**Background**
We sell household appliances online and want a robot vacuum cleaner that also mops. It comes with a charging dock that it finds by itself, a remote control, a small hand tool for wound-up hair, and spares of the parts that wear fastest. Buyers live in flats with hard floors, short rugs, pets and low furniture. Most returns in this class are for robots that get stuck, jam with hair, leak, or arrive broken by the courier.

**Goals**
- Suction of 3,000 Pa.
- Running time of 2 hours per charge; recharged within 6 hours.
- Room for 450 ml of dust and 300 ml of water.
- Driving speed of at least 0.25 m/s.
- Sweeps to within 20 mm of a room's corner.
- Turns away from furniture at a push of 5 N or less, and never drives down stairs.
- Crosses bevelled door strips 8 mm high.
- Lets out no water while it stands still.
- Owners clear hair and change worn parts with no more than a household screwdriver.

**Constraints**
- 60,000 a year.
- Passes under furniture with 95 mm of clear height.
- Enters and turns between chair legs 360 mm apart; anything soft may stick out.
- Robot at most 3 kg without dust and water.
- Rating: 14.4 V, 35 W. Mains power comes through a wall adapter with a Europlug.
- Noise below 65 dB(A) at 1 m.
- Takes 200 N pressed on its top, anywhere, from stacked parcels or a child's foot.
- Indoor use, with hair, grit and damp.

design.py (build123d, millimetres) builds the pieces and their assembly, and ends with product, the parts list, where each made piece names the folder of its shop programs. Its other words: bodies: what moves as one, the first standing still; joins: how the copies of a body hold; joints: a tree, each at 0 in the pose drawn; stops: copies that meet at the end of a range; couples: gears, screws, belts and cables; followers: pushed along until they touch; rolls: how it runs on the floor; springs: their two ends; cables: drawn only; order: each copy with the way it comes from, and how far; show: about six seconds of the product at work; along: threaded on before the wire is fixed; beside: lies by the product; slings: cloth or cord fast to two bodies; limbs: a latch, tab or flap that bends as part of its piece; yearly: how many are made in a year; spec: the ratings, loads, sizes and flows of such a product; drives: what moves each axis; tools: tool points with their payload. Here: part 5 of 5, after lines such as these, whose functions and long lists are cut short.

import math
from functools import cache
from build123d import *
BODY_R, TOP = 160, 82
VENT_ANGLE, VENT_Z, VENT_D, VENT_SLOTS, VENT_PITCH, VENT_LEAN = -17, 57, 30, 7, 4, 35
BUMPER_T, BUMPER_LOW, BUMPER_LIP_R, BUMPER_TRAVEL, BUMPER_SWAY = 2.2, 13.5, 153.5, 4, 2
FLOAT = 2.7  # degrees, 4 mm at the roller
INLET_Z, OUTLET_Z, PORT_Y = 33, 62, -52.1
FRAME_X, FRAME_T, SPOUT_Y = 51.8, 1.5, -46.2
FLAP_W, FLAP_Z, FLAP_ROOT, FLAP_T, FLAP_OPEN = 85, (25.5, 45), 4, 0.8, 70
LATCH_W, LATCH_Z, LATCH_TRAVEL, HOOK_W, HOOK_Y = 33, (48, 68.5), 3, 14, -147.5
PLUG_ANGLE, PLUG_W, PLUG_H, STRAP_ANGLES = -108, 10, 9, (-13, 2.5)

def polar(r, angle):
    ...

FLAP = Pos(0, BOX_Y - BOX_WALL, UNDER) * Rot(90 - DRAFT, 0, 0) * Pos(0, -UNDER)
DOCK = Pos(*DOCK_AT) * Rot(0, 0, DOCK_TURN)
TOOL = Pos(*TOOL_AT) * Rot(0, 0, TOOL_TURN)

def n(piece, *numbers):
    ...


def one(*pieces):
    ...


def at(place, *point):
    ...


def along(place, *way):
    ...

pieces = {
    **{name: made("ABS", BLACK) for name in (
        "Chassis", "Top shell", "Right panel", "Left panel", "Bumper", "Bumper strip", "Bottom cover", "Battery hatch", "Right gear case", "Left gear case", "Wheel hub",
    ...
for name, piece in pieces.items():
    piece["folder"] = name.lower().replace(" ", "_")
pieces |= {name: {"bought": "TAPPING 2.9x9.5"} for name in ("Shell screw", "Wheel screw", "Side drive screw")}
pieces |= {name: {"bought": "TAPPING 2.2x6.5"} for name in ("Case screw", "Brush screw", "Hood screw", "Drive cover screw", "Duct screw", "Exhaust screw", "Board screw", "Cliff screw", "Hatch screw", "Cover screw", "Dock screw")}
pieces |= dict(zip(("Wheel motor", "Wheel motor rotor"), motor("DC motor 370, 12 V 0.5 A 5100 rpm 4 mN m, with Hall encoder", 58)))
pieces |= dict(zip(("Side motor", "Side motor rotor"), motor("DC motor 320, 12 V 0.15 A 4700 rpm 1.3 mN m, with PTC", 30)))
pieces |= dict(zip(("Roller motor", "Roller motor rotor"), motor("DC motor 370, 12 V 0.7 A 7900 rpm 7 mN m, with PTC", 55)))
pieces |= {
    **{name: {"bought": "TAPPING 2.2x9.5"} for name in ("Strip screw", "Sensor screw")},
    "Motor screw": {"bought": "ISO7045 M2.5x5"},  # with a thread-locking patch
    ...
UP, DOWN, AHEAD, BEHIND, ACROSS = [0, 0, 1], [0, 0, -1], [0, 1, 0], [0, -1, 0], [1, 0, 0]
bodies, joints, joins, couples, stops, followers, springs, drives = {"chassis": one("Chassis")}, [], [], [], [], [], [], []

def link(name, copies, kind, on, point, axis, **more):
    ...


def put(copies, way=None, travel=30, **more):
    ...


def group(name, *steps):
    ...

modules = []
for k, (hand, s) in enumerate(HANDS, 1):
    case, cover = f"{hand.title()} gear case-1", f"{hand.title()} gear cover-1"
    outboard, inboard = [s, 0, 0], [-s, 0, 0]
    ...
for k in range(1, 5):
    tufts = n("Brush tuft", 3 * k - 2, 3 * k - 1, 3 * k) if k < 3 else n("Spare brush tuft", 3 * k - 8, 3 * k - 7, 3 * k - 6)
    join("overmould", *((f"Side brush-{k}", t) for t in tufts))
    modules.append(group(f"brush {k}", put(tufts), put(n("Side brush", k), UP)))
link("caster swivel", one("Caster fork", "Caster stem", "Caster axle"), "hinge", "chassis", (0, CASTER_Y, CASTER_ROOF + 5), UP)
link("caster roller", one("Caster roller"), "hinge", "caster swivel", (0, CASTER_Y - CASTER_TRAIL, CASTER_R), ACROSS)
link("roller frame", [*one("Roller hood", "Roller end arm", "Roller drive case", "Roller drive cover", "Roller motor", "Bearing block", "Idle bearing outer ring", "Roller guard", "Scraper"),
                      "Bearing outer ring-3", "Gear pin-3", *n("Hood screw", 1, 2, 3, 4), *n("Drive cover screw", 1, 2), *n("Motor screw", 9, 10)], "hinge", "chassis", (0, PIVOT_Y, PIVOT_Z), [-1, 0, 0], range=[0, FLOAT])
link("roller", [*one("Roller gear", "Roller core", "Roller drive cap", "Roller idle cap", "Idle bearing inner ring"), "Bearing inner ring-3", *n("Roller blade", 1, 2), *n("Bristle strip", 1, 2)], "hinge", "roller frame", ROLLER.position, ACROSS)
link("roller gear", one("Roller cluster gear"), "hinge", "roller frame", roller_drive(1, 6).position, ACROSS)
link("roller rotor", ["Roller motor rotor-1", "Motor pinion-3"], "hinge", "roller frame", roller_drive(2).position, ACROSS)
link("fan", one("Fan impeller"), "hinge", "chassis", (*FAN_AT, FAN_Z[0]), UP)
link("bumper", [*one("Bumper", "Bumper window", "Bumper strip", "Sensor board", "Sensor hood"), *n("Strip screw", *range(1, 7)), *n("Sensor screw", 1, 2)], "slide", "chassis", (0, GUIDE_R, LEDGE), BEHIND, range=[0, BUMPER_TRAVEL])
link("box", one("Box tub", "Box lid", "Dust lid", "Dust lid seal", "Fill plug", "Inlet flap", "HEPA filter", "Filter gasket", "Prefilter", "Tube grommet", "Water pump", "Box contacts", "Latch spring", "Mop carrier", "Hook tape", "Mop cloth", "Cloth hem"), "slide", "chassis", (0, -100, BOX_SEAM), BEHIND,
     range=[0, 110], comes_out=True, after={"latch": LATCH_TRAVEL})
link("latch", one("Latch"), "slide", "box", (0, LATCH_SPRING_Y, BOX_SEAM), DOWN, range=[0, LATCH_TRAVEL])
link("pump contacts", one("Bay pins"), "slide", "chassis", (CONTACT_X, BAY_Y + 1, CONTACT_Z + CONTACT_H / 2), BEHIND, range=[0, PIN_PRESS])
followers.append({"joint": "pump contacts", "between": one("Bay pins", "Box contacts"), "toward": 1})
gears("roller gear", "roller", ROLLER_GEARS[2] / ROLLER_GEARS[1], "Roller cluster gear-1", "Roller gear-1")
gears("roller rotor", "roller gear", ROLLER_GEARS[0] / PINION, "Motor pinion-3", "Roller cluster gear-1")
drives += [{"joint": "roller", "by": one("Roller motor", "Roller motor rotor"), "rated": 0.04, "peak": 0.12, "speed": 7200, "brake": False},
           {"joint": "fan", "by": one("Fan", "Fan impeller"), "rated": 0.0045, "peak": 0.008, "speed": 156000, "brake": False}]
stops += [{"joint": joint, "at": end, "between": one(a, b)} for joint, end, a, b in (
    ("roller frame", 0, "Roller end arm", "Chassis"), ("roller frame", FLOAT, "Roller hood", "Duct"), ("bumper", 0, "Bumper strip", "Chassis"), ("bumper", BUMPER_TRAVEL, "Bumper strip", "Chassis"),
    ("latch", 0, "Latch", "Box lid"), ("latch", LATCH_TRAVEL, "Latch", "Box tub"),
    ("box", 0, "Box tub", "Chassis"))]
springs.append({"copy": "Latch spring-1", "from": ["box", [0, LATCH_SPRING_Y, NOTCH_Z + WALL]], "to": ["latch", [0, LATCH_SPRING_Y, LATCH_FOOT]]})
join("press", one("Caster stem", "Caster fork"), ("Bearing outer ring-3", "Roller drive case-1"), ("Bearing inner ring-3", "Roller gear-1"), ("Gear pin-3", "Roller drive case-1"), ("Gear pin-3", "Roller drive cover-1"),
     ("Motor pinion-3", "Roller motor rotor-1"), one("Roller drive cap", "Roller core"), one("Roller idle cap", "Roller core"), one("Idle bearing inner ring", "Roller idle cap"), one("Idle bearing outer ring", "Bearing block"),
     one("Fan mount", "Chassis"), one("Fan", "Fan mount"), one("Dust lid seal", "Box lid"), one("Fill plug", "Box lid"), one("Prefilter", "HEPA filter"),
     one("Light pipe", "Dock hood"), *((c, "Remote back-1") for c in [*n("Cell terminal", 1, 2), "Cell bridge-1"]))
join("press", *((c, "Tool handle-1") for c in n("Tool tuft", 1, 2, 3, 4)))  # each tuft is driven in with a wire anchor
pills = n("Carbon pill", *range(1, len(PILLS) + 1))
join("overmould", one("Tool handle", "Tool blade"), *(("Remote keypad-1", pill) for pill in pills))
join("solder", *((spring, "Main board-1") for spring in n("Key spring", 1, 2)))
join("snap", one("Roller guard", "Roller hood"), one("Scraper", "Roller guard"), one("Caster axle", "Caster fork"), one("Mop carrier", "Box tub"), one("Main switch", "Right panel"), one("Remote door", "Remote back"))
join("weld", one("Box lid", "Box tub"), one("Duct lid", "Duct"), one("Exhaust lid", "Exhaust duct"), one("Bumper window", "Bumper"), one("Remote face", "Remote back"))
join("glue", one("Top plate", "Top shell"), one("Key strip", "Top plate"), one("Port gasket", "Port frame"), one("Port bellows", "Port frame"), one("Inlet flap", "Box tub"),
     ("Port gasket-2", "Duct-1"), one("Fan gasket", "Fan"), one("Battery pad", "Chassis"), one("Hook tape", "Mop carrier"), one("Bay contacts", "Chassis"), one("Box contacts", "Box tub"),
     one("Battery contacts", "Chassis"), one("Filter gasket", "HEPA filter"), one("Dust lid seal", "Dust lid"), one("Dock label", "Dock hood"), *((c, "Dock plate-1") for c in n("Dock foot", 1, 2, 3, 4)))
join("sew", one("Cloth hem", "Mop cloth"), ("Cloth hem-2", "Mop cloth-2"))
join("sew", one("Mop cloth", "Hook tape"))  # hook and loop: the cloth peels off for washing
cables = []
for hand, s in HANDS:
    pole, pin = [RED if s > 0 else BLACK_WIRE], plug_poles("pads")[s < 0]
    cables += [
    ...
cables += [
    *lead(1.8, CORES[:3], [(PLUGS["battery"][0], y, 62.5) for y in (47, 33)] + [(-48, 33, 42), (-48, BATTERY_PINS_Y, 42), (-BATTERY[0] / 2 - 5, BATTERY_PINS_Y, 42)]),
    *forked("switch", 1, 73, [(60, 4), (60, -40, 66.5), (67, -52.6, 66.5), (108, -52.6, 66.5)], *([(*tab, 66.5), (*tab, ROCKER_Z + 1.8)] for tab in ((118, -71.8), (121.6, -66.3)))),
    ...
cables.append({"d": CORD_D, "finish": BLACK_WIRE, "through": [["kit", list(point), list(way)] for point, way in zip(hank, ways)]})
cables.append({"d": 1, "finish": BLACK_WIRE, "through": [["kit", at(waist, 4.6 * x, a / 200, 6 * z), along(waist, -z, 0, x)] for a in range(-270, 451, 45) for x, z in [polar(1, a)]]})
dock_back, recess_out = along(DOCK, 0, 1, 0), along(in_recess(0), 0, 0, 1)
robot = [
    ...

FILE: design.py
    put(["@roller unit"], UP, 80), put(["@right wheel module"], UP, 80), put(["@left wheel module"], UP, 80),
    put(["Pivot shaft-1"], ACROSS, 80), put(["Pivot shaft-2"], [-1, 0, 0], 80), put(n("Wheel spring", 1, 2), UP),
    put(["@right side drive"], UP, 70), put(["@left side drive"], UP, 70), put(n("Side drive screw", 1, 2, 3, 4), UP, 60),
    put(one("Fan", "Fan impeller"), UP, 70), put(one("Fan gasket"), UP),
    group("duct", put(one("Duct")), put(one("Duct lid"), UP), put(["Port gasket-2"], BEHIND)), put(["@duct"], UP), put(n("Duct screw", 1, 2, 3, 4), UP),
    group("exhaust", put(one("Exhaust duct")), put(one("Exhaust lid"), UP)), put(["@exhaust"], UP, 60), put(n("Exhaust screw", 1, 2), UP, 40),
    group("main board", put(one("Main board")), put(n("Key spring", 1, 2), UP)), put(["@main board"], UP, 40), put(n("Board screw", 1, 2, 3, 4), UP, 40),
    group("right panel", put(one("Right panel")), put(one("Main switch", "DC socket"), recess_out), put(one("Socket nut"), [-v for v in recess_out])),
    put(["@right panel"], UP, 70), put(one("Left panel"), UP, 70), put(n("Bumper spring", 1, 2), AHEAD),
    put(one("Top shell"), UP), put(n("Shell screw", *range(1, 7)), DOWN, 80),
    group("bumper", put(one("Bumper")), put(one("Bumper window"), BEHIND), put(one("Sensor board"), BEHIND, 60), put(one("Sensor hood"), path=[[0, 0, 10], [0, -60, 0]]), put(n("Sensor screw", 1, 2), UP, 45)),
    put(["@bumper"], AHEAD, 170), put(one("Bumper strip"), DOWN), put(n("Strip screw", *range(1, 7)), DOWN),
    put(one("Bottom cover"), DOWN), put(n("Cover screw", *range(1, 7)), DOWN), put(one("Battery"), DOWN, 60), put(one("Battery hatch"), DOWN), put(n("Hatch screw", 1, 2), DOWN),
    group("top plate", put(one("Top plate")), put(one("Key strip"), DOWN)), put(["@top plate"], UP),
    group("roller",
          put(one("Roller core")), put([*n("Roller blade", 1, 2), *n("Bristle strip", 1, 2)], ACROSS, 170), put(one("Roller drive cap"), [-1, 0, 0]), put(one("Roller idle cap"), ACROSS),
          put(one("Idle bearing outer ring", "Idle bearing inner ring"), ACROSS), put(one("Bearing block"), ACROSS)),
    put(["@roller"], path=[[4.8, 0, 0], [0, 0, -50]]),
    group("guard", put(one("Roller guard")), put(one("Scraper"), DOWN)), put(["@guard"], DOWN),
    put(n("Felt washer", 1, 2), DOWN), put(["@brush 1"], DOWN), put(["@brush 2"], DOWN), put(n("Brush screw", 1, 2), DOWN),
]
order = [
    *modules,
    group("robot", *robot),
    group("box",
          put(one("Box tub")), put(one("Inlet flap"), path=[[0, -5, 0], [0, 0, 40]]), put(one("Water pump", "Box contacts", "Latch spring", "Tube grommet"), UP, 60), put(one("Latch"), UP, 40), put(one("Box lid"), UP, 40),
          group("filter", put(one("HEPA filter")), put(one("Filter gasket"), AHEAD), put(one("Prefilter"), BEHIND)), put(["@filter"], UP, 40),
          group("dust lid", put(one("Dust lid")), put(one("Dust lid seal"), DOWN)), put(["@dust lid"], UP),
          put(one("Fill plug"), [*polar(1, PLUG_ANGLE), 0]), put(one("Mop carrier"), DOWN), put(one("Hook tape"), DOWN),
          group("cloth", put(one("Mop cloth")), put(one("Cloth hem"), UP)), put(["@cloth"], DOWN)),
    put(["@box"]), put(["@robot"], AHEAD, 140, aside={"Latch-1": [0, 0, -LATCH_TRAVEL]}),
    group("dock",
          put(one("Dock base")), put(["DC socket-2"], dock_back), put(["Socket nut-2"], path=[[-12 * v for v in dock_back], [0, 0, -30]]), put(n("Dock contact", 1, 2), DOWN), put(one("Dock board"), UP), put(n("Dock screw", 1, 2), UP),
          put(one("Dock hood"), UP, 50), put(n("Dock screw", 7, 8), DOWN, 40), put(one("Dock plate"), DOWN), put([*n("Dock screw", 3, 4, 5, 6), *n("Dock foot", 1, 2, 3, 4)], DOWN), put(one("Light pipe", "Dock label"), UP, 50)),
    group("keypad", put(pills), put(one("Remote keypad"), UP)),
    group("remote", put(one("Remote back")), put([*n("Cell terminal", 1, 2), *one("Cell bridge", "Remote board")], UP), put(["@keypad"], UP), put(one("Remote face"), UP),
          put(n("Remote cell", 1, 2), DOWN), put(one("Remote door"), DOWN)),
    group("tool", put(one("Tool blade")), put(one("Tool handle"), UP), put(n("Tool tuft", 1, 2, 3, 4), along(TOOL, 0, -1, 0))),
    group("spare cloth", put(["Mop cloth-2"]), put(["Cloth hem-2"], UP)),
    *(put([f"@{name}"], UP) for name in ("dock", "remote", "tool", "spare cloth", "brush 3", "brush 4")), put(one("Adapter", "Barrel plug"), UP),
]
spares = [*one("Tool handle", "Tool blade", "Adapter", "Barrel plug"), "Mop cloth-2", "Cloth hem-2", *n("Tool tuft", 1, 2, 3, 4), *n("Side brush", 3, 4), *n("Spare brush tuft", *range(1, 7))]
dock = [*one("Dock base", "Dock hood", "Dock plate", "Dock label", "Dock board", "Light pipe"), "DC socket-2", "Socket nut-2", *n("Dock contact", 1, 2), *n("Dock screw", *range(1, 9)), *n("Dock foot", 1, 2, 3, 4)]
remote = [*one("Remote back", "Remote face", "Remote door", "Remote keypad", "Remote board", "Cell bridge"), *n("Remote cell", 1, 2), *n("Cell terminal", 1, 2), *pills]
link("kit", dock + remote + spares, "slide", "chassis", DOCK.position, BEHIND, range=[0, 300], loose=True)


def driven(mm):
    return {"roll": mm, "kit": mm}


def sweeping(seconds):
    return {"right brush": 360 * seconds, "left brush": -360 * seconds, "roller": -720 * seconds, "fan": 1080 * seconds}


product = {
    "name": "Robot vacuum and mop",
    "yearly": 60000,
    "pieces": pieces,
    "bodies": bodies,
    "joins": joins,
    "joints": joints,
    "stops": stops,
    "couples": couples,
    "followers": followers,
    "limbs": [{"name": "flap", "of": "Inlet flap-1", "box": [[-FLAP_W, 0, -1], [FLAP_W, FLAP_Z[1] - FLAP_ROOT, 2]], "at": at(FLAP, 0, FLAP_Z[1] - FLAP_ROOT, FLAP_T / 2), "axis": [-1, 0, 0], "range": [0, FLAP_OPEN]}],
    "slings": [["Port bellows-1", "chassis", "roller frame"]],
    "springs": springs,
    "drives": drives,
    "rolls": {"along": AHEAD, "wheels": [["right wheel", "Tyre-1"], ["left wheel", "Tyre-2"], ["caster roller", "Caster roller-1"]]},
    "tools": [{"on": "Box tub-1", "at": [0, -95, 35], "payload_kg": 0.3}],
    "cables": cables,
    "order": order,
    "beside": spares,
    "show": [
        {"move": {**sweeping(1), "flap": FLAP_OPEN}, "seconds": 1, "steady": True},
        {"move": {**driven(250), **sweeping(3)}, "seconds": 2, "steady": True},
        {"move": {"bumper": BUMPER_TRAVEL, "roller frame": FLOAT}, "seconds": 0.3},
        {"move": {"bumper": 0, "roller frame": 0, **driven(180), **sweeping(4)}, "seconds": 1},
        {"move": {"latch": LATCH_TRAVEL, "flap": 0}, "seconds": 0.3},
        {"move": {"box": 100}, "seconds": 0.8},
        {"move": {"box": 0}, "seconds": 0.6},
        {"move": {"latch": 0}, "seconds": 0.2},
    ],
    # The mass is an estimate: 2.5 kg of dry robot and 0.25 kg of dock and remote.
    "spec": {"grams": 2750, "volts": 14.4, "watts": 35, "run_hours": 2,
             "flows": [{"of": "air", "bar": 0.03, "in": [0, SPOUT_Y + 3, INLET_Z], "out": [*polar(BODY_R - 5, VENT_ANGLE), VENT_Z], "open": {"flap": FLAP_OPEN}, "bore": 2}]},
}
